A university robotics club enters contests in which a remote-controlled rover crosses a desert-like course, handles objects and brings back soil. It needs a wheeled rover with an arm and a soil drill. The operators sit out of sight and work through cameras and radio. Judges walk beside the rover and must be able to stop it at once, also on a slope.

The club builds two rovers a year. It has saws, a lathe, a mill and hand tools, and sends out what it can't make. Students repair the rover between runs, so single pieces must be replaceable. The course is sand, gravel and loose rock, with blown dust and the odd shower. The club already owns its battery packs and chargers. A pack must come out in the field without other equipment being dismantled.

| Need | Target or limit |
|---|---|
| Size, wheels straight, arm stowed | 1.2 × 1.2 m, 1.6 m high |
| Mass at the start of a task (contest rule) | 50 kg; equipment that the task doesn't use may stay off |
| Speed on the flat | 2.5 km/h |
| Slope | climb 30°, and hold on it with motor power cut |
| Uneven ground | all wheels stay down with one wheel 200 mm higher |
| Arm | 5 kg at 1.0 m from the axis on which it turns |
| Objects to grip | up to 100 mm wide |
| Soil | from 250 mm deep; two samples of 100 g, kept apart and weighed on board |
| Stop button | 0.7 to 1.1 m above the ground |
| Battery, given | 24 V, 500 Wh, 3.1 kg, 180 × 130 × 72 mm, carrying handle 36 mm high on top |
| Cost of material, bought parts and outside work | €20,000 a rover |

The designer's answer:

## What the course asks in newtons

The mass budget is 49 kg with arm and drill. Adding up the pieces gives nearer 56 kg, still to be weighed, so loads are worked at 56 kg.

- 30° slope: 56 × 9.81 × sin 30° = 275 N of pull.
- One wheel carrying half the rover: 275 N.
- Arm level and loaded: 5 kg at 1.14 m, plus the arm itself.

## Four wheels that all stay down

Six wheels would fit into 1.2 m, but each further corner adds 1.55 kg of actuators alone, plus leg and wheel. Two more cost at least 3.1 kg and four actuators, against both the 50 kg rule and the price. Four wheels it is, 240 mm in diameter, on a wheelbase of 850 and a track of 870 mm.

With four wheels on a rigid frame, a 200 mm rock under one lifts another off the ground. So each side is a rocker, and a bar across the rear wall joins the two. The rocker on the rock tilts by asin(200/850) = 13.6°. The body takes half, so each rocker turns 6.8° against it, well inside the 25° of travel.

Skid steering would save four actuators. At 137 N a wheel and a friction of 0.7, turning on the spot needs about 67 N of drive at each tyre, or 8 N m, most of the drives' rated 10 on flat ground alone. Turning a wheel about its own upright axis takes only 0.7 × 137 × 0.15 / 4 = 3.6 N m, or twice that with half the rover on it. All four wheels are steered.

The rocker tubes are carbon, 30 × 26 mm, bonded on aluminium spigots. The worst section is the spigot's root, 25.8 mm with a 14 mm bore. Half the rover's weight plus the drive's peak pull gives about 190 N m there: 190,000 / 1,540 mm³ = 123 MPa, under half the yield of 6061-T6. That is a static load; jolts and fatigue at the root's 2 mm fillet have still to be worked out.

## An arm for 5 kg at a metre

On the middle of the deck the arm would waste reach over the nose. Its base stands at the front, 295 mm ahead of the rocker pivots, so the gripper reaches 0.89 m past the front tyres. Links of 500 and 332 mm, the wrist and the gripper add up to 1.14 m from the shoulder.

Complete bought joints would be quicker to fit. The price aim decides for building base, shoulder and elbow from strain-wave sets, frameless motors and brakes in turned housings, since the club's own hours are free. The three smaller wrist joints are bought whole.

| Axis | Needed | Rated |
|---|---|---|
| Wheel, 30° slope | 275 × 0.12 / 4 = 8.2 N m | 10 (peak 25) |
| Steering, half the rover on one wheel | 7.2 N m | 15 |
| Base, on a 30° side slope | half the shoulder's, 52 N m | 120 |
| Shoulder | (5 × 1.14 + 2.9 × 0.95 + 1.6 × 0.7 + 1.6 × 0.5 + 0.5 × 0.25) × 9.81 = 103 N m | 120 |
| Elbow | (5 × 0.64 + 2.9 × 0.45 + 1.6 × 0.2) × 9.81 = 47 N m | 52 |
| Wrist pitch and roll | (5 × 0.31 + 2 × 0.15) × 9.81 = 18 N m | 24 |

The large motors give 1.25 × 160 × 0.7 = 140 N m and the elbow's 0.5 × 160 × 0.7 = 56, so motors and reducers both cover the ratings.

The fingers move on 75 mm parallel cranks and open to 127 mm. The servo's 13 N m peak becomes at least 13 × 20/17 / 2 / 0.075 = 102 N on each finger. Two rubber pads at a friction of 0.5 then hold 100 N, twice the load's weight. The worm gear keeps the grip without current.

## Drilling under the tail

A single slide on the body would have to end above the rocks, and its auger would hang far below the last guide. Instead the whole drill frame is lowered 250 mm until its feet are just off the soil. Then a carriage feeds the auger 395 mm. The blade starts 92 mm above the ground and ends 303 mm below it.

Raised again, the auger stands in a shroud and spins at 300 rpm, which throws the soil off. A flap sends it into one of two boxes, each on a 3 kg load cell. The flights are kept to about 115 mm so that they fit into the shroud. A deep hole is therefore drilled in several bites.

## Stopping, power and cables

With one stop button, a judge on the other side would have to lean across the moving rover. So there are two, 0.94 m above the ground: one on the right post and one on the mast at the left. Their contacts lie in series with the contactor coil. On the mast the telemetry radio sits above the button's bracket, and the leads pass through channels in it. The second button adds about 0.25 kg. When motor power goes, spring brakes close: 4 × 13 N m / 0.12 m = 433 N, against 275 N on the slope.

The pack stands in the middle of the floor, under a hatch, and the cables run round its way out. Corner looms pass through hollow pivots and rocker tubes. Arm looms run from joint to joint in loops, and the drill's lead in a cable chain.

Ball bearings that dust reaches are sealed, the base, shoulder and elbow joints have lip seals, most leads enter through grommets, and the fans have filters.

## Made twice a year

Two rovers don't pay for steel tools, so most shapes come from saw, laser, lathe, mill and powder printer.

| Family | Material | Process and what it asks |
|---|---|---|
| Frame, cage, drill rails, posts | aluminium 6063-T6 | slotted profile, sawn; most ends tapped M5 |
| Floor, deck, panels, leg plates | aluminium 5052-H32 | laser-cut flat; only the motor bracket is bent |
| Corner plates, wall plates, bulkhead | aluminium 7075-T6 | laser-cut; takes no tight bend, so corners are flat plates on webs |
| Shoulder stand | aluminium 7075-T6 | milled in one piece, 4 mm root fillet |
| Hubs, sockets, joint housings | aluminium 6061-T6 | turned or milled; dowel holes reamed with their mates where both can be reached |
| Finger gears, cranks, drill blade | stainless steel 420 | hobbed or laser-cut, hardened |
| Covers, carriage, rims, auger flights | PA12 | nylon powder printing; hollows need a way out for powder |
| Tyres | TPU | moulded; soft skin stripped off the core, open side shut by a rubber wall |

## Building and mending it

1. Lower frame, floor, posts, upper frame.
2. Nose with the arm's base, rear and side walls, electronics.
3. Rockers with their corners, then the differential bar.
4. Deck, cage, drill, sample shuttle, posts. Each stop button is screwed to its bracket aside. The mast takes its own before its radios, since the bracket slides down from the top.
5. The arm, built aside and screwed to the shoulder stand.

The pack comes out after four hatch screws and four clamp screws, all M4 with the same key. A worn tyre comes off its rim and is replaced together with the wall bonded into it. Most other pieces are screwed on and come off singly. Bonded ones don't: a rocker tube goes with its sockets, and the roll actuator with the forearm's tube. The club must be asked whether spares in such units will do.

## Check against the brief

| Target | Result | Verdict |
|---|---|---|
| 1.2 × 1.2 × 1.6 m | 1.09 × 1.02 × 1.43 m | met |
| 50 kg at the start | arm off, about 46 kg; drill and boxes off, about 51 kg | soil task under the limit by estimate only, so not shown yet; arm task missed, and only about at the limit with the drill's cage off too; both to be weighed. Before release for the arm task the rover must become lighter, until the scale shows no more than 50 kg with drill, boxes and cage off |
| 2.5 km/h | 66 rpm × π × 0.24 m = 3.0 km/h | met |
| Climb 30° | 333 N rated against 275 N | to be tested; 58 N are left for soft ground |
| Hold 30° without power | 433 N against 275 N | brakes met; tyre grip to be tested |
| One wheel 200 mm up | 6.8° of 25° | met |
| 5 kg at 1.0 m | 1.14 m; elbow at 47 of 52 N m there, and at 47 × 0.50 / 0.64 = 37 N m at 1.0 m with the upper arm level | joints met; grip to be tested |
| 100 mm objects | 127 mm | met |
| 250 mm deep | 303 mm | met in travel; hard soil to be tested |
| Two 100 g samples, weighed | two boxes, two load cells | filling to be tested |
| Stop at 0.7 to 1.1 m | 0.94 m, one button on each side | height and reach met; before any rover is released to drive, both buttons must be tried on a slope |
| Given battery, out in the field | 224 × 144 mm opening, eight screws, arm swung clear first | met while the pack can still move the arm; under the stowed arm to be tested |
| Dust and showers | seals, grommets, filters | to be tested |
| €20,000 | four wheels, own joints, profiles and flat sheet serve it | not costed; material, bought parts and outside work must be priced before ordering |
| Driven from out of sight | cameras on nose, mast, wrist and gripper; radios at 2.4 GHz and 868 MHz | fitted in the model; view, delay and range to be tested |

The model doesn't have the change required above yet: it hasn't been made lighter for the arm task. Which pieces can lose the mass without losing strength has to be worked out.

Weak spots still open:

- The elbow has the least torque to spare. Forearm, wrist and gripper must be weighed and its sum redone before release.
- The tool's roll joint gives 5 N m, so a 5 kg object must be held within about 90 mm of its axis. If the club's objects don't allow that, the joint needs a stronger actuator.
- The sample tray hangs about 180 mm above the ground, far under the 338 mm belly, and its leads can hang lower still. A 200 mm rock between the wheels would strike it, so the tray must be raised or shielded and its leads tied higher before release.

design.py (build123d, millimetres) builds the pieces and their assembly, and ends with product, the parts list, where each made piece names the folder of its shop programs. Part 1 of 6:

FILE: design.py
"""Four-wheeled contest rover: two rockers on a differential bar, four steered wheels, a six-axis arm and a soil drill."""
import math
from collections import defaultdict, namedtuple
from contextlib import contextmanager
from functools import cache

from build123d import *

# x runs forward, y to the rover's left, z up; the origin lies on the floor under the rocker pivots.

X, Y, Z = Vector(1, 0, 0), Vector(0, 1, 0), Vector(0, 0, 1)
CUT = Mode.SUBTRACT
BOTH = (1, -1)
SIDES = {1: "left", -1: "right"}


def sin(degrees):
    return math.sin(math.radians(degrees))


def cos(degrees):
    return math.cos(math.radians(degrees))


def tan(degrees):
    return math.tan(math.radians(degrees))


def ring(pcd, count, z=0, start=0):
    """Points on a bolt circle."""
    return [(pcd / 2 * cos(start + 360 * k / count), pcd / 2 * sin(start + 360 * k / count), z) for k in range(count)]


def grid(xs, ys, zs):
    """Every point with one of these x, y and z."""
    xs, ys, zs = (v if isinstance(v, (tuple, list)) else (v,) for v in (xs, ys, zs))
    return [(x, y, z) for x in xs for y in ys for z in zs]


def pair(size):
    return size, -size


def moved(points, by):
    return [Vector(p) + by for p in points]


def aim(at, z, x=None):
    """The place at a point whose z (and x) axis points that way."""
    return Plane(origin=Vector(at), z_dir=z, x_dir=x).location


# ---- Fasteners and stock; a screw that ends in a tapped hole is set with medium thread locker
CLEAR = {2.5: 2.9, 3: 3.4, 4: 4.5, 5: 5.5, 6: 6.6, 8: 9, 10: 11}  # clearance holes
PITCH = {2.5: 0.45, 3: 0.5, 4: 0.7, 5: 0.8, 6: 1, 8: 1.25, 10: 1.5}
PILOT = {2.2: 1.75, 2.9: 2.3, 3.5: 2.8}  # holes for thread-forming screws
CAP_HEAD = {2.5: (4.5, 2), 3: (5.5, 2.5), 4: (7, 3), 5: (8.5, 4), 8: (13, 6)}  # ISO 4762: head, key
BUTTON_HEAD = {3: (5.7, 2), 4: (7.6, 2.5), 5: (9.5, 3), 6: (10.5, 4)}  # ISO 7380: head, key
LOCK_NUT = {4: (7, 3.2, 5), 5: (8, 4.7, 6.2), 8: (13, 6.8, 9.2), 10: (16, 8.4, 11.4)}  # ISO 10511: across flats, hexagon, height
BEARINGS = {686: (6, 13, 5), 688: (8, 16, 5), 6001: (12, 28, 8), 6003: (17, 35, 10), 6005: (25, 47, 12)}
SEALED = {6001: (7, 15), 6003: (13, 27), 6005: (28, 52)}  # the bearings that dust and rain reach are of type 2RS: grams of inner and outer ring
Section = namedtuple("Section", "side mouth lip room shoulder depth floor port")
SLOT_6 = Section(20, 6.2, 1.8, 11, 3.4, 6.5, 4.8, 4.2)  # profile 20 x 20, slot 6
SLOT_8 = Section(30, 8.2, 2.2, 16.4, 4.9, 9.5, 7.2, 6.8)  # profile 30 x 30, slot 8
BAR = SLOT_6.side
END_THREAD = 15  # M5 in the ends of the profiles
CUBE_WALL = 2.4
SLIDE_PLAY = 0.25
SEAT_GRIP = 0.01  # the ball bearings sit in N7 bores and on k5 shafts
SEAT_SLIDE, SEAT_BOND = 0.01, 0.03  # play of a ring that slides in an H7 bore, and of one that is set in retaining compound
DOWEL_POSITION = 0.02  # of the dowel holes that are not reamed together with their mates
CLINCH_HOLE = 5.4  # self-clinching nuts M4

# ---- Body
REAR, FRONT, SIDE, BELLY, TOP = -245, 205, 230, 338, 542  # outside of the frame
SKIN = 1.5
WALL_Y, BACK_X, DECK_Z = SIDE + SKIN, REAR - SKIN, TOP + SKIN
RAIL_Y, LOW_Z, HIGH_Z = SIDE - BAR / 2, BELLY + BAR / 2, TOP - BAR / 2
REAR_X, FRONT_X = REAR + BAR / 2, FRONT - BAR / 2
FLOOR_Z = BELLY + BAR + SKIN
MIDDLE_X = -10  # a cross rail under the battery
FLOOR_SEATS = grid((-170, -20, 130), pair(RAIL_Y), BELLY + BAR)
FLOOR_CROSS_SEATS = grid((REAR_X, MIDDLE_X), pair(90), BELLY + BAR) + grid(FRONT_X, (-90, -30, 30, 90), BELLY + BAR)
DECK_SEATS, DECK_CROSS_SEATS = grid((-195, -20, 160), pair(RAIL_Y), TOP), grid(FRONT_X, (-90, -30, 30, 90), TOP)  # deck and floor take the arm's push on the front rails
SIDE_SCREWS = grid((-212, 165), (LOW_Z, HIGH_Z), 0)  # x, z
WALL_PLATE_T = 6
WALL_SCREWS = grid((-68, -48, 48, 68), LOW_Z, 0) + grid(pair(71), HIGH_Z, 0)
HANDLE_SCREWS, HANDLE_GRIP = grid(pair(40), HIGH_Z, 0), 12.5
SIDE_GROMMET = (-92, 508)  # x, z
REAR_SCREWS = grid(pair(105), (LOW_Z, HIGH_Z), 0)  # y, z
REAR_GROMMET = (60, 385)  # y, z
FLOOR_GROMMET = (-60, 88)
ISOLATOR, ISOLATOR_DEPTH, ISOLATOR_SCREWS = (-56, 425), 36, grid(pair(18), 0, 0)  # y, z on the rear wall
GROMMET_HOLE, BROW_HOLE, PLATE_HOLE = 16, 20, 22
FAN_Y, FAN_Z, FAN, FAN_T, FAN_HOLES = 160, 410, 60, 15, 50  # the left fan blows in, the right one out
FILTER_T = 5
FAN_SCREWS = [(s * FAN_HOLES / 2, s * FAN_HOLES / 2, 0) for s in BOTH]
BULKHEAD_T = 3
NOSE_X = FRONT + BULKHEAD_T
BULKHEAD_SCREWS = grid(pair(170) + pair(77) + pair(57), (LOW_Z, HIGH_Z), 0)  # y, z; two on either side of each gusset
CHEEK_SCREWS = grid((115, 195), (375, 505), 0)  # y, z
NOSE_PLAN = ((243, WALL_Y), (340, 172), (380, 100))
NOSE_TIP = NOSE_PLAN[2][0]
NOSE_EAVE, NOSE_CREASE, NOSE_HEEL = 514, 445, 330
NOSE_WALL, NOSE_SEAM_Y, NOSE_SEAM_Z, NOSE_SCREW_Y = 2.5, 98, 448, 89
CHIN_WAY = Vector(NOSE_CREASE - BELLY, 0, NOSE_HEEL - NOSE_TIP).normalized()
CHIN_SCREWS = [(NOSE_HEEL + (NOSE_TIP - NOSE_HEEL) * k, y, BELLY + (NOSE_CREASE - BELLY) * k) for k in (0.15, 0.88) for y in pair(NOSE_SCREW_Y)]
BROW_FRONT_SCREWS = grid(NOSE_TIP, pair(NOSE_SCREW_Y), (454, 464))
BROW_TOP_SCREWS = grid(232, pair(NOSE_SCREW_Y), DECK_Z)
ARM_LOOM_HOLE = (240, 45)
CAMERA_Z, CAMERA = 502, (97, 30, 23)
CAMERA_SCREWS = grid(0, pair(37.5), 0)
CORNER_EYE_Z = 490

# ---- Electronics on the floor: centre x, y, then length, width and height
UNITS = {"Computer": (-160, -140, 110, 105, 50), "Network switch": (-165, 140, 95, 60, 25), "Converter 12 V": (-55, 145, 74, 74, 32),
         "Converter 5 V": (28, 150, 46, 32, 18), "Beacon driver": (80, 150, 40, 28, 14), "CAN interface": (140, 140, 60, 40, 18), "Contactor": (140, -135, 66, 44, 58),
         "Main fuse": (45, -125, 70, 30, 25), "Inertial unit": (-36, -175, 36, 30, 14), "Shuttle driver": (-190, -10, 60, 40, 18)}
PORTS = {"Computer": 5, "Network switch": 5, "Converter 12 V": 3, "Converter 5 V": 2, "Beacon driver": 2, "CAN interface": 3, "Contactor": 1, "Inertial unit": 1, "Shuttle driver": 3}  # on each long side
PORT_Z, PORT_DEPTH, STUD_H = 8.5, 6, 10
BATTERY_X, BATTERY, BATTERY_PLUG = -30, (180, 130, 72), 64
CLAMP_BOLTS = grid(BATTERY[0] / 2 + 12, pair(40), 0)
HATCH = (112, 72)  # half length and width of the opening over the battery
HATCH_SCREWS = grid((BATTERY_X - 100, BATTERY_X + 100), pair(HATCH[1] + 8), 0)
BOARD_X, BOARD, BOARD_T, STANDOFF = 136, (90, 166), 1.6, 10
BOARD_HOLES = grid(pair(BOARD[0] / 2 - 5), pair(BOARD[1] / 2 - 5), 0) + grid(-11, pair(22.5), 0)  # the middle two take the push on plugs and fuses
BRANCHES = {"rear right": -45, "front right": -30, "shuttle": -15, "drill": 0, "arm": 15, "front left": 30, "rear left": 45}  # y of each fused outlet
OUTLET_X, OUTLET_H, TERMINAL_Y, TERMINAL_H = -22, 10.7, -65, 6.5
TERMINALS = {"minus": -26, "plus": -8, "to contactor": 10, "from contactor": 28}  # x of each bolted terminal, M5, 85 A
BOARD_PLUGS = {"logic": (OUTLET_X, 62), "stop": (-20, 76), "coil": (-6, 76), "drive bus": (-38, -60), "arm bus": (-38, 62)}
LANE_Y, LANE_REAR, LANE_FRONT = HATCH[1] + 14, BATTERY_X - HATCH[0] - 14, BATTERY_X + HATCH[0] + 14  # the cables run round the battery's way out

# ---- Rockers and differential
HALF_BASE, HALF_TRACK, PIVOT_Z = 425, 435, 422
SPLAY, DROOP, TUBE_RISE = 20, 10, 6  # the tubes run outward and down from a point over the pivot
TUBE_ROOT_Y = HALF_TRACK - HALF_BASE * tan(SPLAY)
HUB_FACE, CORNER_FACE = 45, 360  # along a tube
TUBE_D, TUBE_BORE = 30, 26
SOCKET, SOCKET_T, SOCKET_COLLAR, SOCKET_SPIGOT = 46, 8, 4, 32
SOCKET_HOLES = grid(pair(17), pair(17), 0)
SOCKET_BORE, SOCKET_ROOT = 14, 2  # the spigot is thick and filleted where it bends most
SOCKET_PILOT, SOCKET_PILOT_L, SOCKET_DOWEL, TUBE_KEY = 23, 3, (0, 18.5, 0), 6  # pilot, dowel and a pin in a notch of the tube set each corner upright
TUBE_L = CORNER_FACE - HUB_FACE - 2 * (SOCKET_T + SOCKET_COLLAR)
HUB_IN, HUB_OUT, HUB_HALF, HUB_BORE, HUB_RECESS = 266, 318, 26, 20, 9.5
HUB_SCREWS = grid(pair(11), pair(15.5), 0)
HUB_CAP_SCREWS, HUB_CAP_PILOT, HUB_WALL = grid(pair(9), 0, 0), 10, 14
HOUSING_IN, HOUSING_OUT, HOUSING_D, HOUSING_FLANGE = 212, 256, 58, 6
HOUSING_SCREWS = ring(72, 4, start=45)
CIRCLIP_GROOVE, CIRCLIP_SLOT, CIRCLIP_T = 23.9, 1.3, 1.2  # DIN 471 25 x 1.2
BAR_Z, BAR_T, BAR_GAP, BAR_ROOT, BAR_TIP, BAR_SWING = 503, 4, 20, 30, 15, 18.5
BAR_POST_T, BAR_SPACER = 6, 3
BAR_X = BACK_X - BAR_POST_T - BAR_SPACER - BAR_T - BAR_GAP / 2
LINK_LEAN = (12, 6)  # a link's top stands forward and outboard of its foot, so that the rod ends tilt under 14 degrees each way
LINK_X = BAR_X - LINK_LEAN[0]
BAR_Y = TUBE_ROOT_Y - LINK_X * tan(SPLAY) + LINK_LEAN[1]
BAR_HUB_SCREWS = ring(46, 4, start=45)
BAR_BLOCK_Y, BAR_BLOCK_BOLTS = 262, pair(9)
BAR_POST_SCREWS = grid(pair(25), (LOW_Z, HIGH_Z), 0)
BAR_STOP_R, BAR_STOP_SEAT, BAR_STOP_SCREWS = 10, 6.5, (-5, -19)
BAR_TAPER = math.degrees(math.asin((BAR_ROOT - BAR_TIP) / BAR_Y))
BAR_STOP_Z = BAR_Z - (BAR_ROOT + BAR_STOP_R + RAIL_Y * sin(BAR_SWING - BAR_TAPER)) / cos(BAR_SWING - BAR_TAPER)
CLAMP_PIN, CLAMP_EARS = 38, 16.5  # the link's pin over the tube, and half the width over its ears
CLAMP_AT = (-LINK_X / cos(SPLAY) - CLAMP_PIN * sin(DROOP)) / cos(DROOP)
CLAMP_SCREWS, CLAMP_HALF = grid(pair(20.5), 0, pair(12)), 11.5
ROD_END_H, ROD_END_BALL, LINK_STUD = 36, 12, 45
ROCKER_SWING, LINK_SWING = 25, 40

# ---- Corners: y inboard of the steering axis, z over the floor
PLATE_Z, PLATE_T, PLATE_R, PLATE_HALF, PLATE_END = 320, 6, 45, 28, 105
UPRIGHT_RISE, UPRIGHT_DROP = 25, 38.5
UPRIGHT_U = HALF_BASE / cos(SPLAY) - CORNER_FACE * cos(DROOP)  # where the tube meets the upright, from the steering axis
UPRIGHT_Z = PIVOT_Z + TUBE_RISE - CORNER_FACE * sin(DROOP) - PLATE_Z
PLATE_NECK = 85
WEB_T, WEB_Y, WEB_SCREWS_X = 8, SOCKET_HOLES[0][1], (46, 88)
FAIRING_SCREWS = grid(46, pair(29), 0)
STEER_D, STEER_H, STEER_CAP = 80, 77, 18
STEER_SCREWS, STEER_CAP_SCREWS, STEER_OUT_SCREWS = ring(70, 4, start=45), ring(64, 2), ring(32, 4, start=45)
DISC_D, DISC_T, STEER_FACE = 60, 13, -7
LEG_TOP, LEG_NECK, LEG_FOOT, LEG_START, LEG_IN, LEG_OUT = 306, 266, 78, 18, 86, 128
LEG_HALF, LEG_T, LEG_HEAD_T, LEG_HEAD_END, LEG_BEND = 26, 4, 18, 53, 38
LEG_SCREWS = grid((24, 35, 46), (272, 299), 0)  # y, z
LEG_DOWELS = grid((24, 46), 284, 0)  # take the moment of the wheel's pull
LEG_WEB_SCREWS = [(66, 298, 0), (93, 222, 0)]  # make the filler a web between the plates
LEG_BOLTS = grid(104, (90, 150), 0)
BRACKET_T, BRACKET_HALF, BRACKET_TOE = 3, 42, 52
BRACKET_BACK = LEG_OUT + BRACKET_T
BRACKET_BACK_X, BRACKET_BACK_Z = 11, (-28, 0, 28)
WHEEL_R, WHEEL_W, GROUSERS, GROUSER_H, GROUSER_W, CROWN = 120, 150, 18, 5, 4.5, 6
RIM_BORE, RIM_D, RIM_LIP, RIM_LIP_T, RIM_RIB = 144, 149, 176, 3, 2
TYRE_SKIN, TYRE_WEB, TYRE_MOUTH, TYRE_WALL_T = 2.5, 2, 204, 2  # a web under each grouser
TYRE_LAP, TYRE_LEDGE_T, WALL_STRETCH = 4, 2, 0.6  # the inboard wall is bonded into a rebate of the tyre and stretched over the rim
BEAD_SCREWS, WALL_LUGS = ring(165, 6), ring(158, 6, start=30)  # through the rim's lip, and through the inboard wall
DRIVE_D, DRIVE_BACK, DRIVE_FACE, WHEEL_DISC_T = 98, 38, 10, 4  # the actuator's back lies inboard, its output outboard of the wheel's middle
DRIVE_SCREW_X, DRIVE_SCREW_Z = 43, pair(14)
WHEEL_BRAKE_D, WHEEL_BRAKE_T, PLUG_HOLE = 56, 14, 18
DRIVE_SOCKET = DRIVE_BACK + WHEEL_BRAKE_T + 7
COVER_SCREWS = ring(86, 2, start=90)
WHEEL_SCREWS, RIM_SCREWS = ring(32, 6, start=30), ring(133, 6, start=30)

# ---- Arm joints: z runs from the output face to the back
Joint = namedtuple("Joint", "od nose head bolts bore race spline width pcd screw cup pitch boss pilot boss_t boss_pcd hub hub_h shaft "
                            "stator stack winding gap rotor lead_in yoke stack_screw boss_screw brake")
LARGE = Joint(98, 84, 54, 42, 40, 65, 85, 10, 75, 4, 21.8, 63.5, 40, 20, 5.3, 30, 25, 5.2, 11, 70, 18, 5, 51, 40, 12, 65, 55, 16, 56)  # strain wave size 25
SMALL = Joint(84, 70, 46, 35, 30, 55, 70, 7.5, 62, 3, 21.3, 50.8, 32, 16, 4.3, 24, 21, 4.7, 9, 60, 10, 4.5, 43, 33, 10, 58, 50, 12, 48)  # size 20
JOINT_SIZES, ARM_RATIO = {LARGE: "Large", SMALL: "Small"}, 160
SPLINE_SCREWS, CUP_SCREWS, CUP_PINS = 12, 8, 4  # screws of class 12.9; hardened pins, as thick as the screws, take the torque
CUP_PIN_GRIP = 0.025  # oversize pins, driven through boss and washer into the flange
RETAINER_Z, RACE_Z, RACE_W, BOSS_Z, SEAT_Z, STEP_Z = 9, 13, 10, 25, 27, 69
RETAINER_GAP, RACE_SHIM, RACE_NIP = 0.2, 0.2, 0.04  # the outer ring stands proud of its housing, and the inner one, on shims chosen for it, of its flange
WAVE_OD, WAVE_ID, WAVE_T, WAVE_HIGH = 12.6, 10, 0.2, 0.8  # behind the rotor's floating bearing; 1.2 high when free
LEAD_HOLE, LEAD_Y, LEAD_X, COVER_HOLE, COVER_T = 14, -16, 3.6, 18, 2
PLUG_NOSE, PLUG_DEPTH, PLUG_L, SOCKET_H = [(-2, -6, 0), (2, -6, 0), (2, 6, 1.9), (-2, 6, 1.9)], 5, 16, 6  # XT30 (2+2): 24 V and CAN in one keyed plug
HOOD_HALF, HOOD_ROOM = 13, 5  # a hood round two plugs, and the room between their boots and its top
OUTPUT_PILOT, SHIELD_T, BRAKE_T, DRIVER_GAP = 16, 4.5, 14, 2
TAIL_R, TAIL_FLAT = 2.99, 2.5  # the rotor shaft in the brake's hub
FRONT_PLATE_T, BACK_PLATE_T, YOKE_HALF = 6, 4, 35
YOKE_Z = (SEAT_Z + STEP_Z) / 2
SPIGOT_SCREWS, SPIGOT_T, SPIGOT_L, SPIGOT_PIN = grid(pair(10), pair(10), 0), 8, 45, 14

# ---- Arm
BASE_X, BASE_Z, SHOULDER_Z, OUTPUT_Y = 295, 545, 620, 31
ARM_PLATE_T, GUSSET_Y, GUSSET_T, GUSSET_TIP = 8, 67, 8, 350
GUSSET_TOP_X, GUSSET_BACK_Z = (235, 285, 335), (378, 440, 502)
FOOT_D, FOOT_T, STAND_T, STAND_R, STAND_ROOT = 78, 10, 12, 33, 4
FOOT_SCREWS = [p for p in ring(LARGE.bolts, 6, start=30) if p[1] < LARGE.bolts / 3]
SHOULDER_DOWELS = ring(LARGE.bolts, 2, start=150)
DOME_SCREWS, DOME_SIDE, DOME_SIDE_SCREWS = grid(pair(5), 12, 0), 34, grid(-6, (12, 32), 0)  # into the bracket: from the stand (x, z), and from the dome's sides (y, z)
UPPER_ARM, UPPER_D, UPPER_LIFT = 500, 50, 44  # length, tube, degrees over the deck
ARM_WALL, UPPER_COLLAR_L = 2, 22
UPPER_SEAT, FORE_SEAT, FORE_SEAT_L = 46.6, 31.6, 48  # bored in the tubes' ends; epoxy fills the upper arm's seats, retaining compound the actuators'
UPPER_TUBE_L = UPPER_ARM - LARGE.yoke - SMALL.yoke - 2 * SPIGOT_T
FOREARM, FORE_D, FORE_DROP, FORE_OFFSET = 332, 35, 57, 32  # to the wrist's centre, tube, degrees down, from the elbow's output
FORE_START, ROOT_BORE, COLLAR_L, COLLAR_BOLT = -9, 40, 66, 56
COLLAR_D, ROOT_R, ROOT_END, ROOT_SEAT, ROOT_ROUND = ROOT_BORE - 0.05, 29, 40, 8, 10
ROOT_SLIT, SLIT_Y, SLIT_R, ROOT_KEY = 3.2, -18, 20, 26  # the root is a clamp, and a pin in its slit sets the forearm's turn
PINCH_SCREWS, PINCH_DEPTH = grid((19, 33), -24, FORE_OFFSET + 9), 14
ROLL_FACE, ROLL_D, ROLL_PIN = 52, 44, 8  # the wrist's centre from the roll output; the screws from the tube's end
ROLL_HEAD, ROLL_TAIL, TOOL_HEAD, TOOL_TAIL = 90, 95, 28, 61  # the two roll actuators, outside and inside their tubes
FORE_TUBE_L = FOREARM - ROLL_FACE - ROLL_HEAD - FORE_START
WRIST_OUTPUT, WRIST_SCREWS, TOOL_OUTPUT, TOOL_SCREWS = 40, ring(30, 6, start=30), 32, ring(22, 4, start=45)
WRIST_DOWELS = ring(30, 2, start=60)
ROOT_DOWEL_HOLE = 6.05  # the root slips onto the dowels of its output, which can't be reamed with it
WRIST_DOWEL_HOLE, OUTPUT_DOWEL_HOLE = 3.99, 4.05  # the dowels are pressed into the wrist's links and slip into the outputs, which are ordered with these holes
PITCH_D, PITCH_BACK, PITCH_FACE, PITCH_SCREWS = 72, -36, 36, ring(48, 6)
CHEEK_T, WRIST_SEAT, WRIST_T, TOOL_FACE, TOOL_LEAD_Z = 12, 5.5, 10, 131, 50
TOOL_BORE, TOOL_NECK, TOOL_SEAT_L, WRIST_SHOULDER = FORE_SEAT, 40, 32, 62
ROLL_SOCKET_R, TOOL_SOCKET_R, WRIST_WINDOW, HOOD_SCREWS = 26.5, 13, 19, grid(pair(17), 0, 0)
WRIST_CAMERA_SCREWS = grid(0, pair(18), 0)
WRIST_ROLL, WRIST_PITCH, TOOL_ROLL = -9, 51, -37  # as stowed
UPPER_TIES, FORE_TIES, ROLL_TIE, LOOM_D = (40, 170, 290), (84, 140), 224, 6
LOOM_SIDE = 45  # degrees round the upper arm and the roll actuator, where loom and camera lead lie under the ties
# At 70% efficiency the large motor and its reducer give 140 N m, the small ones 56; the reducers bear 140 and 64 N m as a mean.
ARM_AXES = {  # range from the stowed pose, rated and peak N m, degrees a second
    "base": ([-170, 170], 120, 229, 30), "shoulder": ([-25 - UPPER_LIFT, 205 - UPPER_LIFT], 120, 229, 25), "elbow": ([-130, 170], 52, 120, 30),
    "wrist roll": ([-170, 170], 24, 36, 60), "wrist pitch": ([-100 - WRIST_PITCH, 100 - WRIST_PITCH], 24, 54, 60), "tool roll": ([-180, 180], 5, 11, 90)}

# ---- Gripper: x across, y along the tool, z up
GEAR_MODULE, CRANK_TEETH, PINION_TEETH, GEAR_T = 1.5, 20, 17, 8
CRANK_X, CRANK_Y, CRANK_L, CRANK_OPEN, CRANK_SHUT = GEAR_MODULE * CRANK_TEETH / 2, 54, 75, 80, 8
PINION_Y = CRANK_Y - GEAR_MODULE * (CRANK_TEETH + PINION_TEETH) / 2
IDLER_OFFSET, CRANK_BORE, CRANK_T, CRANK_SINK = 22, 6.05, 5, 6
GEAR_BACKLASH, GEAR_DOWEL_PCD = 0.15, 17  # a hobbed gear is dowelled under each crank
LINK_Z, PALM_T, LID_Z, LID_T, LINK_PLAY = -14, 8, 13, 3, 0.25
CRANK_PIN, IDLER_PIN = LID_Z + LID_T - LINK_Z, 20  # shoulders of their screws
STRAP_Z = CRANK_PIN - LID_T  # over the jaw plate
CRANK_H, HORN_REACH = LID_Z - LINK_Z - 2 * LINK_PLAY, LID_T + LINK_PLAY + CRANK_T
FINGER_IN = CRANK_X + CRANK_L * sin(CRANK_SHUT)
PAD_T, PAD_Y, PAD_Z = 2, 50.5, 8.5
GRIP_TURN = (CRANK_OPEN - CRANK_SHUT) * CRANK_TEETH / PINION_TEETH
CRANK_SCREWS, FINGER_SCREWS, PALM_SCREWS = grid((26, 52), 0, 0), grid(-15, (20, 36), 0), grid(pair(23), 5, 0)
PINION_FLATS, PINION_PLAY = 8, 0.06  # the hexagon on the servo's shaft
SERVO_SCREWS = grid((-14, -38), pair(13), 0)
GRIP_CAP_Y, GRIP_CAP_T, GRIP_CAP_SCREWS = 63, 7.5, ring(22, 6)
GRIP_BOX_X, GRIP_BOX_H, GRIP_BOX_SCREWS = -82, 42, grid(pair(10), 0, 0)
GRIP_EYE, GRIP_EYE_H, GRIP_EYE_TILT, GRIP_EYE_SCREWS = (11, 24), 36, 20, grid(0, pair(7), 0)  # a camera on the lid looks down between the fingers

# ---- Drill
CAGE_X, CAGE_Y, CAGE_TOP, CAGE_END = -472, 150, 605, -262
CAGE_SCREWS, CAGE_FOOT = grid(REAR_X, pair(20), 0), (28, 26)
CAGE_CHEEK_T, CAGE_CHEEK_X = 4, (-305, -275)  # the bracket's cheeks on a top bar, and their screws
MAST_X, OUTER_Y, INNER_Y, RAIL_FOOT, RAIL_TOP, HEAD_T = -428, 115, 65, 7, 690, 4
SHOE_H, SHOE_SCREWS = 36, pair(22)
LIFT, FEED, SHUTTLE = 250, 395, 180
LIFT_X, AUGER_X = -392, -368
HOLDER_T, HOLDER_SCREWS = 10, pair(18)
CARRIAGE_Z, CARRIAGE_H, CARRIAGE_TAIL, TONGUE, SPINDLE_BOSS = 615, 60, 70, 24, 46  # the sliders reach down by the tail
FEED_MOTOR_Z, FEED_SEAT_Z = 88, (54, 74)
NEMA, NEMA_L = 42.3, 40  # NEMA 17
NEMA_SCREWS = grid(pair(15.5), pair(15.5), 0)
NEMA_BACK_SCREWS, NEMA_CAP, NEMA_SEAT = NEMA_SCREWS[1:3], 9, 5  # longer screws replace two tie bolts, and end in the front cap
LIFT_SCREW, FEED_SCREW, SHUTTLE_SCREW, LEAD = 350, 570, 300, 2  # Tr8 x 2
NUT_SCREWS, NUT_FLANGE = ring(16, 4), 3.5
SPINDLE_SCREWS, SPINDLE_PIN = ring(35, 4, start=45), 44
SPINDLE_HEAD, SHAFT_D, SHAFT_WALL, SHAFT_FOOT, SHAFT_TOP = 42, 16, 1.5, 120, 608
AUGER_Z, AUGER_D, AUGER_CORE, AUGER_PITCH, AUGER_TURNS = 117.5, 52, 22, 22, 5
AUGER_PINS, TOP_PIN = tuple(AUGER_Z + 18.5 + 2 * k * AUGER_PITCH for k in range(3)), 590  # the lowest holds the point too
SHAFT_PINS = (*AUGER_PINS, TOP_PIN)
BIT_Z, BIT_W, BIT_H, BIT_T, BIT_RISE, BIT_BEVEL, BIT_PIN, POINT_FOOT = 92, 54, 24, 4, 12, 50, 111, 105  # the blade cuts the hole ahead of the flights
BIT_SLOT = BIT_T + 0.2
SHROUD_BORE, SHROUD_FOOT, SHROUD_TOP, SHROUD_SEAT_X, SHROUD_SEAT_T = 64, 340, 490, 46, 5  # round the flights when the drill is lifted
SHROUD_SLOT, BRUSH_X, BRUSH_BACK, BRUSH_T, BRUSH_TRIM, BRUSH_L = 44, -30, (4, 5), 1.5, 24, SHROUD_TOP - SHROUD_FOOT - 2  # two strip brushes shut its slot
STOP_L, STOP_T = 15, 7
TIE_Z, CROSS_TIE_Z, FOOT_PLATE_T = 21, 46, 3
DRIVER_BOX, DRIVER_BOX_AT = (78, 64, 48), (14, 11)
DRIVER_CLIP = (DRIVER_BOX_AT[0] + DRIVER_BOX[0] / 2, 22, 7)  # the screw to which the leads are tied inside the box
GRILLE_SCREWS, DRIVER_SCREWS_X, DRIVER_LEADS_X, DRIVER_DEPTH = grid(pair(33), pair(17), 0), (-22, 14), 39, 20
SLIDE_Z, SLIDE_FROM, SLIDE_TO, SLIDE_BOLTS = BELLY - BAR / 2, -440, -100, (-380, -290, REAR_X)
TRAY_X, TRAY_Z, TRAY_T, TRAY_HALF = -184, 188, 3, 134
HANGER_HALF, DRIVE_HANGER_HALF, HANGER_FLOAT = 36, 60, 1.25  # the long left hanger alone guides the tray; the right one only bears it
HANGER_SCREWS = grid(pair(30), pair(TRAY_HALF - 4), 0)
SHUTTLE_Y, SHUTTLE_Z, SHUTTLE_T = 112, 314, 6
TRAY_STRIP = (24, 55)  # x of the tray's front strip, from its windows to its edge
RAIL_TIE_X, TRAY_TIE_Y, TRAY_LEADS_D = -114, -100, 6  # the leads of flap and load cells hang in one loop between two ties
BOX_X, BOX_Y, BOX_Z, SAMPLE_BOX, HOPPER_GAP = -4, 51, 3, (72, 78, 93), 5
CELL_X, CELL, CELL_RISE, CELL_FIXED, CELL_FREE = 46, 12, 17, (12, 24), (BOX_Y - 6, BOX_Y + 6)
CELL_TRAVEL, CELL_STOP_L = 0.3, 25  # a locked set screw under each free end takes what is over 3.5 kg
CRADLE_HALF, CRADLE_T, CRADLE_LUG, CRADLE_PLAY = 22, 5, 6, 0.25  # each box slides off a dovetail, to the rear
CRADLE_SEAT, CRADLE_RELIEF = 10, 1.5  # the lug bears on the cell's free end alone, and stands clear of its flexure
BOX_MAGNETS, MAGNET = grid(SAMPLE_BOX[0] / 2, pair(12), 20), (6, 3)
HOPPER_HALF, HOPPER_WALL, HOPPER_TOP, FLAP_Z, FLAP_L, FLAP_HUB, FLAP_SWING = SHROUD_BORE / 2, 2, 148, 113, 33, 4, 45  # over the tray
FLAP_SERVO_SCREWS, FLAP_SERVO_TABS = grid((-8.6, 19.4), 0, 0), 7.5

# ---- Posts
POST_X, POST_Y, POST_TOP, MAST_TOP = -175, WALL_Y + SLOT_8.side / 2, 876, 1240
POST_FACE, POST_BOLT, POST_T = POST_X + SLOT_8.side / 2, 18, 4
STOP_Z, STOP_OUT, STOP_SCREWS = 857, 58, [(20, 27, 0), (-20, -27, 0)]
STOP_ARCH = [(15, 27), (9, 33)]  # the base rises into the lid over its knock-out
POST_TIES, MAST_TIES = (631, 832), (603, 683)
DISH_H, DISH_SCREWS = 40, ring(52, 2)
BEACON_D, BEACON_Z, BEACON_H, BEACON_CAP, BEACON_CORE, LENS_WALL = 84, 1271, 68, 7, 70, 2
BEACON_SCREWS, GIMBAL_SCREWS = ring(62, 3), ring(30, 2)
LAMP_SLOT, LAMP_PAD_Z = 8, 20  # the lamp's socket reaches through a slot in the core
BEACON_CLIP = (BEACON_D / 2, 0, MAST_TOP + 14)  # the screw to which the leads are tied inside the base
GIMBAL_H, GIMBAL_AXIS = 31, 63
RADIO_Z, RADIO_L, RADIO_OUT, BLADE_L, BLADE_LEAN = 950, 180, 25, 145, 48
TELEMETRY_Z, TELEMETRY_L = 910, 107  # over the left stop button's bracket
WHIP_L, WHIP_BOW, WHIP_FOOT, WHIP_Y = 195, 46, 8, -22


# ---- Features
def sketch_plane(axis, at):
    """The plane across an axis: x (with y, z), y (with x, z) or z (with x, y)."""
    return {"x": Plane.YZ.offset(at), "y": Plane.XZ.offset(-at), "z": Plane.XY.offset(at)}[axis]


def outline(corners, plane=Plane.XY):
    """A closed sketch through corners (u, v), or (u, v, radius) where they are rounded."""
    with BuildSketch(plane) as sketch:
        with BuildLine():
            Polyline(*[c[:2] for c in corners], close=True)
        make_face()
        for u, v, radius in (c for c in corners if len(c) == 3 and c[2]):
            fillet(sketch.vertices().sort_by_distance((u, v, 0))[0], radius)
    return sketch.sketch


def prism(axis, start, end, corners, mode=Mode.ADD):
    """Extrudes an outline along an axis."""
    extrude(outline(corners, sketch_plane(axis, start)), end - start, dir={"x": X, "y": Y, "z": Z}[axis], mode=mode)


def rectangle(u0, u1, v0, v1, radius=0):
    return [(u0, v0, radius), (u1, v0, radius), (u1, v1, radius), (u0, v1, radius)]


def mirrored(half):
    """An outline from its half with u > 0."""
    return half + [(-c[0], *c[1:]) for c in reversed(half) if c[0]]


def block(x0, x1, y0, y1, z0, z1, mode=Mode.ADD):
    with Locations(((x0 + x1) / 2, (y0 + y1) / 2, (z0 + z1) / 2)):
        Box(abs(x1 - x0), abs(y1 - y0), abs(z1 - z0), mode=mode)


def bosses(d, length, starts, way=Z, mode=Mode.ADD):
    with Locations(*[aim(p, way) for p in starts]):
        Cylinder(d / 2, length, align=(Align.CENTER, Align.CENTER, Align.MIN), mode=mode)


def holes(d, depth, mouths, way=Z):
    bosses(d, depth, mouths, way, CUT)


def turned(*corners, mode=Mode.ADD):
    """Revolves corners (r, z), or (r, z, size) where they are chamfered, about z."""
    points = []
    for k, corner in enumerate(corners):
        here = Vector(corner[:2])
        sides = [Vector(corners[i % len(corners)][:2]) - here for i in (k - 1, k + 1)]
        points += [tuple(here + side.normalized() * corner[2])[:2] for side in sides] if len(corner) == 3 else [corner]
    revolve(outline(points, Plane.XZ), Axis.Z, mode=mode)


def sleeve(bore, d, z0, z1):
    turned((bore / 2, z0), (d / 2, z0), (d / 2, z1), (bore / 2, z1))


def hexagon(flats, z0, z1, mode=Mode.ADD):
    prism("z", z0, z1, ring(flats / cos(30), 6), mode)


def tapered(r, length, half, z0, z1, mode=Mode.ADD):
    """A disc round the origin that runs out in tangents to a straight end at x = length."""
    angle = math.degrees(math.atan2(half, length) + math.acos(r / math.hypot(length, half)))
    touch = (r * cos(angle), r * sin(angle))
    with BuildSketch(Plane.XY.offset(z0)) as sketch:
        with BuildLine():
            Polyline(touch, (length, half), (length, -half), (touch[0], -touch[1]))
            ThreePointArc((touch[0], -touch[1]), (-r, 0), touch)
        make_face()
    extrude(sketch.sketch, z1 - z0, dir=Z, mode=mode)


def slots(length, width, centres, depth, angle=0, mode=CUT):
    """Round-ended slots from z = 0 up."""
    with BuildSketch() as sketch:
        with Locations(*centres):
            SlotOverall(length, width, rotation=angle)
    extrude(sketch.sketch, depth, mode=mode)


def gear(teeth, z0, z1):
    """A spur gear of 20 degrees; one tooth points along x."""
    pitch = GEAR_MODULE * teeth / 2
    base, root, tip = pitch * cos(20), pitch - 1.25 * GEAR_MODULE, pitch + GEAR_MODULE

    def involute(r):
        angle = math.acos(min(base / r, 1))
        return math.tan(angle) - angle

    def flank(k, side, r):
        half = math.degrees((math.pi * GEAR_MODULE / 2 - GEAR_BACKLASH) / (2 * pitch) + involute(pitch) - involute(r))
        angle = 360 * k / teeth + side * half
        return r * cos(angle), r * sin(angle)

    with BuildSketch(Plane.XY.offset(z0)) as sketch:
        with BuildLine():
            for k in range(teeth):
                for side in BOTH:
                    Line(flank(k, side, root), flank(k, side, base))
                    ThreePointArc(flank(k, side, base), flank(k, side, (base + tip) / 2), flank(k, side, tip))
                Line(flank(k, -1, tip), flank(k, 1, tip))
                Line(flank(k, 1, root), flank(k + 1, -1, root))
        make_face()
    extrude(sketch.sketch, z1 - z0, dir=Z)


# ---- Standard parts
@cache
def make_cap_screw(d, length):
    head, key = CAP_HEAD[d]
    with BuildPart() as screw:
        turned((0, -length), (d / 2, -length, 0.3), (d / 2, 0), (head / 2, 0), (head / 2, d, d / 10), (0, d))
        hexagon(key, 0.45 * d, d, CUT)
    return screw.part


@cache
def make_button_screw(d, length):
    head, key = BUTTON_HEAD[d]
    with BuildPart() as screw:
        turned((0, -length), (d / 2, -length, 0.3), (d / 2, 0), (head / 2, 0), (head / 2, 0.08 * d), (0.45 * head, 0.22 * d), (0.21 * head, 0.55 * d), (0, 0.55 * d))
        hexagon(key * 0.75, 0.2 * d, 0.55 * d, CUT)
    return screw.part


@cache
def make_tapping_screw(d, length):
    with BuildPart() as screw:
        turned((0, -length), (0.1 * d, -length), (d / 2, 0.8 * d - length), (d / 2, 0), (0.95 * d, 0), (0.95 * d, 0.48 * d), (0.62 * d, 0.83 * d), (0, 0.83 * d))
        block(-0.45 * d, 0.45 * d, -0.1 * d, 0.1 * d, 0.4 * d, d, CUT)
        block(-0.1 * d, 0.1 * d, -0.45 * d, 0.45 * d, 0.4 * d, d, CUT)
    return screw.part


@cache
def make_set_screw(d, length):
    with BuildPart() as screw:
        turned((0, -length), (d / 2, -length, 0.11 * d), (d / 2, 0), (0, 0))
        hexagon(d / 2, -2, 0, CUT)
    return screw.part


@cache
def make_dowel(d, length):
    with BuildPart() as dowel:
        turned((0, 0), (d / 2, 0, d / 10), (d / 2, length, d / 10), (0, length))
    return dowel.part


@cache
def make_clinch_nut():
    with BuildPart() as nut:
        turned((2, -0.9), (CLINCH_HOLE / 2, -0.9), (CLINCH_HOLE / 2, 0), (3.95, 0), (3.95, 2), (2, 2))
    return nut.part


@cache
def make_lock_nut(d):
    flats, body, height = LOCK_NUT[d]
    with BuildPart() as nut:
        hexagon(flats, 0, body)
        turned((0, body), (0.47 * flats, body), (0.4 * flats, height), (0, height))
        Hole(d / 2)
    return nut.part


def plain_nut(d, flats, height):
    with BuildPart() as nut:
        hexagon(flats, 0, height)
        Hole(d / 2)
    return nut.part


@cache
def make_jam_nut():
    return plain_nut(8, 13, 4)


@cache
def make_standoff():
    return plain_nut(3, 5.5, STANDOFF)


def hammer_nut(section, d):
    """Its shoulders bear under the lips of the slot, whose face is z = 0 and which runs along y."""
    neck, reach = section.mouth / 2 - 0.15, section.room / 2 - 0.25
    with BuildPart() as nut:
        turned((0, -section.lip / 2), (neck, -section.lip / 2), (neck, -section.lip), (reach, -section.lip), (reach, 0.2 - section.shoulder),
               (reach - 1.9, -1.7 - section.shoulder), (0, -1.7 - section.shoulder))
        block(-reach - 1, reach + 1, -neck - 0.05, neck + 0.05, -10, 0, Mode.INTERSECT)
        Hole(d / 2)
    return nut.part


@cache
def make_slot_nut_m4():
    return hammer_nut(SLOT_6, 4)


@cache
def make_slot_nut_m5():
    return hammer_nut(SLOT_6, 5)


@cache
def make_post_nut():
    return hammer_nut(SLOT_8, 5)


def shoulder_screw(d, length, thread, thread_length, head, head_height, key):
    """ISO 7379; the shoulder ends on z = 0."""
    with BuildPart() as screw:
        turned((0, -thread_length), (thread / 2, -thread_length, 0.4), (thread / 2, 0), (d / 2 - 0.02, 0), (d / 2 - 0.02, length), (head / 2, length),
               (head / 2, length + head_height, 0.5), (0, length + head_height))
        hexagon(key, length + head_height / 2, length + head_height, CUT)
    return screw.part


@cache
def make_bar_pin():
    return shoulder_screw(12, 40, 10, 16, 18, 9, 6)


@cache
def make_crank_pin():
    return shoulder_screw(6, CRANK_PIN, 5, 9.5, 10, 4.5, 3)


@cache
def make_idler_pin():
    return shoulder_screw(6, IDLER_PIN, 5, 9.5, 10, 4.5, 3)


@cache
def plain_ring(bore, d, length):
    with BuildPart() as part:
        sleeve(bore, d, 0, length)
    return part.part


@cache
def make_inner_ring(number):
    bore, d, width = BEARINGS[number]
    land = bore + 0.32 * (d - bore)
    with BuildPart() as inner:
        sleeve(bore, land, 0, width)
        sleeve(bore, land + 1.2, 0.3 * width, 0.7 * width)
    return inner.part


@cache
def make_outer_ring(number):
    bore, d, width = BEARINGS[number]
    land = bore + 0.32 * (d - bore) + 0.2
    with BuildPart() as outer:
        sleeve(land, d, 0, width)
        holes(land + 1.2, 0.4 * width + 0.1, [(0, 0, 0.3 * width - 0.05)])
    return outer.part


@cache
def make_wave_washer():
    rise = (WAVE_HIGH - WAVE_T) / 2
    inner, outer = (Edge.make_spline([(d / 2 * cos(a), d / 2 * sin(a), rise + rise * cos(3 * a)) for a in range(0, 360, 10)], periodic=True) for d in (WAVE_ID, WAVE_OD))
    with BuildPart() as washer:
        extrude(Face.make_surface_from_curves(inner, outer), WAVE_T, dir=Z)
    return washer.part


@cache
def make_magnet():
    d, height = MAGNET
    with BuildPart() as magnet:
        turned((0, 0), (d / 2, 0, 0.2), (d / 2, height, 0.2), (0, height))
    return magnet.part


@cache
def make_loom_plug():
    """Its nose lies below z = 0, in the socket."""
    with BuildPart() as plug:
        prism("z", -PLUG_DEPTH, 0, PLUG_NOSE)
        prism("z", 0, PLUG_L, rectangle(0.2 - LEAD_X, LEAD_X - 0.2, -7, 7, 2))
    return plug.part


def plug_places(sockets):
    return [sockets * Pos(x, 0) for x in pair(LEAD_X)]


def loom_sockets(sockets):
    """Two sockets side by side, for the loom that comes and the one that goes on."""
    for place in plug_places(sockets):
        extrude(place * outline(PLUG_NOSE), -PLUG_DEPTH, mode=CUT)


def plug_hood(y, z0, z1):
    """Stands over two plugs; a grommet in its top grips their looms."""
    inside = HOOD_HALF - COVER_T
    prism("z", z0, z1, rectangle(-HOOD_HALF, HOOD_HALF, y - HOOD_HALF, y + HOOD_HALF, 5))
    prism("z", z0, z1 - COVER_T, rectangle(-inside, inside, y - inside, y + inside, 3), CUT)
    holes(COVER_HOLE, COVER_T, [(0, y, z1)], -Z)


@cache
def make_corner_cube():
    """Takes three profiles, on +x, +y and +z."""
    with BuildPart() as cube:
        Box(BAR, BAR, BAR)
        for way in (X, Y, Z):
            holes(CLEAR[5], BAR, [way * -BAR / 2], way)
            holes(10, BAR - CUBE_WALL, [way * -BAR / 2], way)
    return cube.part


@cache
def make_grommet(hole=GROMMET_HOLE, wall=SKIN):
    bore, lip = hole / 2 - 2, hole / 2 + 1.5
    with BuildPart() as grommet:
        turned((bore, -1.5), (lip, -1.5), (lip, 0), (hole / 2, 0), (hole / 2, wall), (lip, wall), (lip, wall + 1.5), (bore, wall + 1.5))
    return grommet.part


def make_brow_grommet():
    return make_grommet(BROW_HOLE, NOSE_WALL)


def make_plate_grommet():
    return make_grommet(PLATE_HOLE, ARM_PLATE_T)


@cache
def make_corner_grommet():
    """Lines what the socket's pilot leaves of the upright's hole."""
    r, foot = SOCKET_PILOT / 2 + 0.04, SOCKET_PILOT_L + 0.2
    with BuildPart() as grommet:
        turned((PLUG_HOLE / 2, foot), (r, foot), (r, PLATE_T), (r + 1, PLATE_T), (r + 1, PLATE_T + 1.5), (PLUG_HOLE / 2, PLATE_T + 1.5, 0.8))
    return grommet.part


def profile_corners(section):
    """The outline of a profile with a slot in each side."""
    s, half = section, section.side / 2
    slot = [(half - 1, half), (s.mouth / 2, half), (s.mouth / 2, half - s.lip), (s.room / 2, half - s.lip), (s.room / 2, half - s.shoulder), (s.floor / 2, half - s.depth)]
    side = mirrored(slot)
    return [(u * c - v * n, u * n + v * c) for c, n in ((1, 0), (0, 1), (-1, 0), (0, -1)) for u, v in side]


@cache
def profile(length, tapped=(0, 1), section=SLOT_6, crossed=()):
    """A slotted profile along z; tapped: which ends take M5; crossed: where M5 screws pass across it."""
    with BuildPart() as bar:
        prism("z", 0, length, profile_corners(section))
        holes(section.port, length, [(0, 0, 0)])
        for end in tapped:
            holes(5, END_THREAD, [(0, 0, end * length)], -Z if end else Z)
        for z in crossed:
            holes(CLEAR[5], section.side, [(0, -section.side / 2, z)], Y)
    return bar.part


# ---- Body
def make_long_rail():
    return profile(FRONT - REAR - 2 * BAR)


def make_cross_rail():
    return profile(2 * SIDE - 2 * BAR)


def make_front_post():
    return profile(TOP - BELLY - 2 * BAR)


def make_rear_post():
    return profile(TOP - BELLY - 2 * BAR, crossed=tuple(BAR_STOP_Z + dz - BELLY - BAR for dz in BAR_STOP_SCREWS))


def unit_screws(name):
    return grid(pair(UNITS[name][2] / 2 - 8), 0, 0)


def battery_bolts():
    return [(BATTERY_X + s * x, y, 0) for x, y, _ in CLAMP_BOLTS for s in BOTH]

@cache
def make_floor():
    inside = SIDE - BAR - 1
    with BuildPart() as floor:
        prism("z", 0, SKIN, rectangle(REAR + 0.5, FRONT - 0.5, -inside, inside))
        prism("z", 0, SKIN, rectangle(REAR + BAR + 1, FRONT - BAR - 1, 0.5 - SIDE, SIDE - 0.5))
        holes(CLEAR[4], SKIN, [(x, y, 0) for x, y, _ in FLOOR_SEATS + FLOOR_CROSS_SEATS])
        holes(CLINCH_HOLE, SKIN, battery_bolts())
        holes(CLEAR[4], SKIN, [p for name, (x, y, *_) in UNITS.items() for p in moved(unit_screws(name), Vector(x, y))])
        holes(CLEAR[3], SKIN, moved(BOARD_HOLES, X * BOARD_X))
        holes(GROMMET_HOLE, SKIN, [(*FLOOR_GROMMET, 0)])
    return floor.part


@cache
def make_side_panel():
    with BuildPart() as panel:
        prism("z", 0, SKIN, rectangle(REAR, FRONT, BELLY, TOP, 1))
        holes(CLEAR[4], SKIN, SIDE_SCREWS + WALL_SCREWS + HANDLE_SCREWS + grid(POST_FACE + POST_BOLT, (LOW_Z, HIGH_Z), 0))
        holes(86, SKIN, [(0, PIVOT_Z, 0)])
        holes(GROMMET_HOLE, SKIN, [(*SIDE_GROMMET, 0)])
    return panel.part


def bar_stop_screws():
    return grid(pair(RAIL_Y), [BAR_STOP_Z + dz for dz in BAR_STOP_SCREWS], 0)


@cache
def make_rear_panel():
    with BuildPart() as panel:
        prism("z", 0, SKIN, rectangle(-WALL_Y, WALL_Y, BELLY, TOP, 1))
        holes(CLEAR[4], SKIN, REAR_SCREWS + BAR_POST_SCREWS + moved(ISOLATOR_SCREWS, Vector(ISOLATOR)))
        holes(CLEAR[5], SKIN, bar_stop_screws())
        holes(12.5, SKIN, [(0, BAR_Z, 0)])
        holes(22.5, SKIN, [(*ISOLATOR, 0)])
        holes(GROMMET_HOLE, SKIN, [(*REAR_GROMMET, 0)])
        for y in pair(FAN_Y):
            holes(CLEAR[4], SKIN, moved(FAN_SCREWS, Vector(y, FAN_Z)))
            slots(40, 4, [(y, FAN_Z + 7 * k) for k in range(-3, 4)], SKIN)
    return panel.part


@cache
def make_deck():
    with BuildPart() as deck:
        prism("z", 0, SKIN, rectangle(BACK_X, FRONT, -WALL_Y, WALL_Y, 1))
        for y in pair(CAGE_Y):
            prism("z", 0, SKIN, rectangle(BACK_X - 5, REAR + CAGE_FOOT[0] + 0.5, y - CAGE_FOOT[1] - 0.5, y + CAGE_FOOT[1] + 0.5, 4), CUT)
        prism("z", 0, SKIN, rectangle(BATTERY_X - HATCH[0], BATTERY_X + HATCH[0], -HATCH[1], HATCH[1], 8), CUT)
        holes(CLEAR[4], SKIN, [(x, y, 0) for x, y, _ in DECK_SEATS + DECK_CROSS_SEATS])
        holes(CLINCH_HOLE, SKIN, HATCH_SCREWS)
    return deck.part


@cache
def make_battery_hatch():
    with BuildPart() as hatch:
        prism("z", 0, SKIN, rectangle(BATTERY_X - HATCH[0] - 8, BATTERY_X + HATCH[0] + 8, -HATCH[1] - 15, HATCH[1] + 15, 8))
        holes(CLEAR[4], SKIN, HATCH_SCREWS)
    return hatch.part


@cache
def make_bulkhead():
    with BuildPart() as plate:
        prism("z", 0, BULKHEAD_T, rectangle(-WALL_Y, WALL_Y, BELLY, DECK_Z, 1))
        prism("z", 0, BULKHEAD_T, rectangle(-45, 45, 385, 490, 15), CUT)
        for s in BOTH:
            prism("z", 0, BULKHEAD_T, rectangle(s * 95, s * 200, 390, 490, 15), CUT)
            holes(CLEAR[4], BULKHEAD_T, [(s * y, z, 0) for y, z, _ in CHEEK_SCREWS])
        holes(CLEAR[4], BULKHEAD_T, BULKHEAD_SCREWS)
        holes(CLEAR[5], BULKHEAD_T, grid(pair(GUSSET_Y), GUSSET_BACK_Z, 0))
    return plate.part


@cache
def make_wall_plate():
    """Carries a rocker's bearings between the upper and lower rails."""
    t = WALL_PLATE_T
    with BuildPart() as plate:
        prism("z", 0, t, mirrored([(78, BELLY, 3), (78, BELLY + BAR, 3), (46, 385, 20), (46, 460, 20), (78, TOP - BAR, 3), (78, TOP, 3)]))
        for s in BOTH:
            prism("z", 0, t, [(s * 5, 466, 3), (s * 18, 466, 3), (s * 36, 518, 3), (s * 5, 518, 3)], CUT)
            prism("z", 0, t, [(s * 28, 466, 2), (s * 39, 466, 2), (s * 65, 518, 3), (s * 46, 518, 3)], CUT)
            prism("z", 0, t, [(s * 5, 362, 3), (s * 52, 362, 2), (s * 32, 381, 3), (s * 5, 381, 3)], CUT)
        holes(CLEAR[4], t, WALL_SCREWS + HANDLE_SCREWS)
        holes(HOUSING_D + 0.3, t, [(0, PIVOT_Z, 0)])
        holes(5, t, moved(HOUSING_SCREWS, Y * PIVOT_Z))
    return plate.part


@cache
def make_handle():
    with BuildPart() as room:
        prism("z", 2.5, 16.5, mirrored([(63, HIGH_Z - 7, 5), (63, 595, 15)]))
        prism("z", 0, 20, mirrored([(52, 553, 11), (52, 584, 11)]), CUT)
        holes(16, 20, HANDLE_SCREWS)
    with BuildPart() as handle:
        prism("z", 0, 20, mirrored([(66, HIGH_Z - 10, 8), (66, 598, 18)]))
        prism("z", 0, 20, mirrored([(49, 556, 8), (49, 581, 8)]), CUT)
        chamfer(handle.edges().group_by(Axis.Z)[-1], 3)
        add(room.part, mode=CUT)
        holes(7, 3, grid(pair(57), 570, 0) + [(0, 540, 0)])  # lets the powder out
        holes(CLEAR[4], 20, HANDLE_SCREWS)
        holes(8.5, 8, moved(HANDLE_SCREWS, Z * HANDLE_GRIP))
    return handle.part


def nose_facets():
    """The planes that bound the nose, with their normals outward."""
    (bx, by), (cx, cy), (dx, dy) = NOSE_PLAN
    middle = Vector(260, 0, 440)
    triples = [((0, 0, DECK_Z), (1, 0, DECK_Z), (0, 1, DECK_Z)), ((0, 0, BELLY), (1, 0, BELLY), (0, 1, BELLY)), ((dx, 0, 0), (dx, 1, 0), (dx, 0, 1)),
               ((dx, 0, NOSE_CREASE), (dx, 1, NOSE_CREASE), (NOSE_HEEL, 0, BELLY))]
    for s in BOTH:
        triples += [((0, s * by, 0), (1, s * by, 0), (0, s * by, 1)), ((bx, s * by, 0), (cx, s * cy, 0), (cx, s * cy, 1)), ((cx, s * cy, 0), (dx, s * dy, 0), (dx, s * dy, 1)),
                    ((NOSE_X + 2, s * by, DECK_Z), (bx, s * by, NOSE_EAVE), (cx, s * cy, NOSE_EAVE)),
                    ((cx, s * cy, NOSE_CREASE - 5), (dx, s * dy, NOSE_CREASE), (NOSE_HEEL, s * dy, BELLY))]
    planes = []
    for a, b, c in triples:
        normal = (Vector(b) - Vector(a)).cross(Vector(c) - Vector(a))
        planes.append(Plane(origin=a, z_dir=normal if normal.dot(Vector(a) - middle) > 0 else -normal))
    return planes


@cache
def nose_body(inset):
    with BuildPart() as nose:
        block(NOSE_X, 420, -260, 260, 300, 580)
        for plane in nose_facets():
            split(bisect_by=plane.offset(-inset), keep=Keep.BOTTOM)
    return nose.part


def nose_layer(outer, inner, y0, y1, z0=BELLY - 1, z1=DECK_Z + 1):
    """What lies between two depths under the nose's skin, from y0 to y1."""
    with BuildPart() as layer:
        add(nose_body(outer))
        add(nose_body(inner), mode=CUT)
        block(NOSE_X - 1, NOSE_TIP + 1, y0, y1, z0, z1, Mode.INTERSECT)
    return layer.part


def corner_eye(s):
    """On the middle of a corner facet, looking out."""
    (cx, cy), (dx, dy) = NOSE_PLAN[1:]
    return aim((0.45 * cx + 0.55 * dx, s * (0.45 * cy + 0.55 * dy), CORNER_EYE_Z), (cy - dy, s * (dx - cx), 0), Z)


@cache
def make_left_cheek():
    eye = corner_eye(1)
    with BuildPart() as cheek:
        add(nose_layer(0, NOSE_WALL, NOSE_SEAM_Y, WALL_Y + 1))
        add(nose_layer(1, 11, NOSE_SEAM_Y + 0.2, NOSE_SEAM_Y + 4))
        add(nose_layer(NOSE_WALL, 11, NOSE_SEAM_Y - 16, NOSE_SEAM_Y + 1))  # the ledge under brow and chin
        for z in sorted({z for _, z, _ in CHEEK_SCREWS}):
            block(NOSE_X, NOSE_X + 10, 105, WALL_Y - 1, z - 6, z + 6)
        block(NOSE_X, NOSE_X + 4, NOSE_SEAM_Y + 1, 110, BELLY + 1, DECK_Z - 1)
        extrude(eye * outline(ring(64, 6), Plane.XY.offset(-1)), -9)
        extrude(eye * outline(ring(58, 6), Plane.XY.offset(-8)), 9, mode=CUT)
        extrude(eye * outline(ring(14, 6)), -11, mode=CUT)
        holes(PILOT[3.5], 10, [(NOSE_X, y, z) for y, z, _ in CHEEK_SCREWS], X)
        for points, way in ((CHIN_SCREWS, CHIN_WAY), (BROW_FRONT_SCREWS, X), (BROW_TOP_SCREWS, Z)):
            holes(PILOT[2.9], 12, [p for p in points if p[1] > 0], -way)
    return cheek.part


@cache
def make_right_cheek():
    with BuildPart() as cheek:
        add(mirror(make_left_cheek(), Plane.XZ, mode=Mode.PRIVATE))
    return cheek.part


@cache
def make_brow():
    seam, (w, h, deep) = NOSE_SEAM_Y - 0.3, CAMERA
    with BuildPart() as brow:
        add(nose_layer(0, NOSE_WALL, -seam, seam, z0=NOSE_SEAM_Z + 0.3))
        loft([outline(rectangle(-94, 94, CAMERA_Z - 33, DECK_Z - 4), sketch_plane("x", NOSE_TIP)),
              outline(rectangle(-74, 74, CAMERA_Z - 25, CAMERA_Z + 24), sketch_plane("x", NOSE_TIP + deep - 2))])
        prism("x", NOSE_TIP, NOSE_TIP + deep, rectangle(-w / 2 - 0.4, w / 2 + 0.4, CAMERA_Z - h / 2 - 0.4, CAMERA_Z + h / 2 + 0.4, 4), CUT)
        for s in BOTH:
            block(NOSE_TIP - 3, NOSE_TIP + deep - 6, s * 53, s * 72, CAMERA_Z - 21, CAMERA_Z + 20, CUT)
        holes(CLEAR[4], 4, moved(CAMERA_SCREWS, Vector(NOSE_TIP, 0, CAMERA_Z)), -X)
        holes(14, 4, [(NOSE_TIP, 0, CAMERA_Z)], -X)
        holes(LARGE.head + 4, 4, [(BASE_X, 0, DECK_Z)], -Z)
        holes(BROW_HOLE, 4, [(*ARM_LOOM_HOLE, DECK_Z)], -Z)
        holes(CLEAR[3], 4, BROW_FRONT_SCREWS, -X)
        holes(CLEAR[3], 4, BROW_TOP_SCREWS, -Z)
    return brow.part


@cache
def make_chin():
    seam = NOSE_SEAM_Y - 0.3
    with BuildPart() as chin:
        add(nose_layer(0, NOSE_WALL, -seam, seam, z1=NOSE_SEAM_Z - 0.3))
        holes(CLEAR[3], 4, CHIN_SCREWS, -CHIN_WAY)
    return chin.part


@cache
def make_camera_bezel():
    w, h, _ = CAMERA
    with BuildPart() as bezel:
        prism("z", 0, 3, rectangle(-w / 2 - 9, w / 2 + 9, -h / 2 - 9, h / 2 + 5, 7))
        prism("z", 0, 3, rectangle(-w / 2 - 0.5, w / 2 + 0.5, -h / 2 - 0.5, h / 2 + 0.5, 4), CUT)
    return bezel.part


@cache
def make_depth_camera():
    w, h, deep = CAMERA
    with BuildPart() as camera:
        prism("x", 0, deep, rectangle(-w / 2, w / 2, -h / 2, h / 2, 4))
        holes(10, 1.5, grid(deep, (-37.5, -14, 0, 14, 37.5), 0), -X)
        holes(4, 8, CAMERA_SCREWS, X)
    return camera.part


@cache
def make_corner_camera():
    with BuildPart() as camera:
        prism("z", -8, -1, ring(57.6, 6))
        bosses(19, 5, ring(25, 3, -1))
        holes(14, 1, ring(25, 3, 3))
    return camera.part


@cache
def make_fan():
    with BuildPart() as fan:
        prism("z", 0, FAN_T, rectangle(-FAN / 2, FAN / 2, -FAN / 2, FAN / 2, 4))
        holes(FAN - 3, FAN_T, [(0, 0, 0)])
        bosses(26, FAN_T, [(0, 0, 0)])
        with Locations((0, 0, FAN_T / 2)), PolarLocations(21, 7):
            Box(17, 1.2, 12, rotation=(40, 0, 0))
        holes(4, FAN_T, FAN_SCREWS)
    return fan.part


@cache
def make_fan_filter():
    with BuildPart() as frame:
        prism("z", 0, FILTER_T, rectangle(-FAN / 2, FAN / 2, -FAN / 2, FAN / 2, 4))
        with BuildSketch():
            Circle(FAN / 2 - 3)
            with GridLocations(0, 7, 1, 8):
                Rectangle(FAN, 1.2, mode=CUT)
        extrude(amount=FILTER_T, mode=CUT)
        holes(CLEAR[4], FILTER_T, FAN_SCREWS)
    return frame.part


@cache
def make_isolator():
    """Stands behind the wall on z = 0, with its knob through it."""
    with BuildPart() as switch:
        prism("z", 0, ISOLATOR_DEPTH, rectangle(-23, 23, -19, 19, 5))
        bosses(22, 6, [(0, 0, 0)], -Z)
        prism("z", -20, -6, rectangle(-3, 3, -10, 10, 2))
        bosses(6, STUD_H, grid(pair(10), 0, ISOLATOR_DEPTH))
        holes(4, 8, ISOLATOR_SCREWS)
    return switch.part


def port_x(name, k):
    return (k + 0.5 - PORTS[name] / 2) * (UNITS[name][2] - 10) / PORTS[name]


@cache
def boxed_unit(name, fins=0, studs=False):
    """A bought unit that stands on the floor on two M4 screws, with its sockets or studs."""
    _, _, length, width, height = UNITS[name]
    with BuildPart() as unit:
        prism("z", 0, height, rectangle(-length / 2, length / 2, -width / 2, width / 2, 3))
        for k in range(fins):
            x = (k + 0.5) * (length - 10) / fins + 5 - length / 2
            block(x - 2, x + 2, -width / 2, width / 2, height - 8, height, CUT)
        for x, s in ((port_x(name, k), s) for k in range(PORTS.get(name, 0)) for s in BOTH):
            block(x - 6, x + 6, s * width / 2, s * (width / 2 - PORT_DEPTH), PORT_Z - 3.5, PORT_Z + 3.5, CUT)
        if studs:
            bosses(6, STUD_H, grid(pair(length / 4), 0, height))
        holes(4, 8, unit_screws(name))
    return unit.part


def make_computer():
    return boxed_unit("Computer", fins=10)
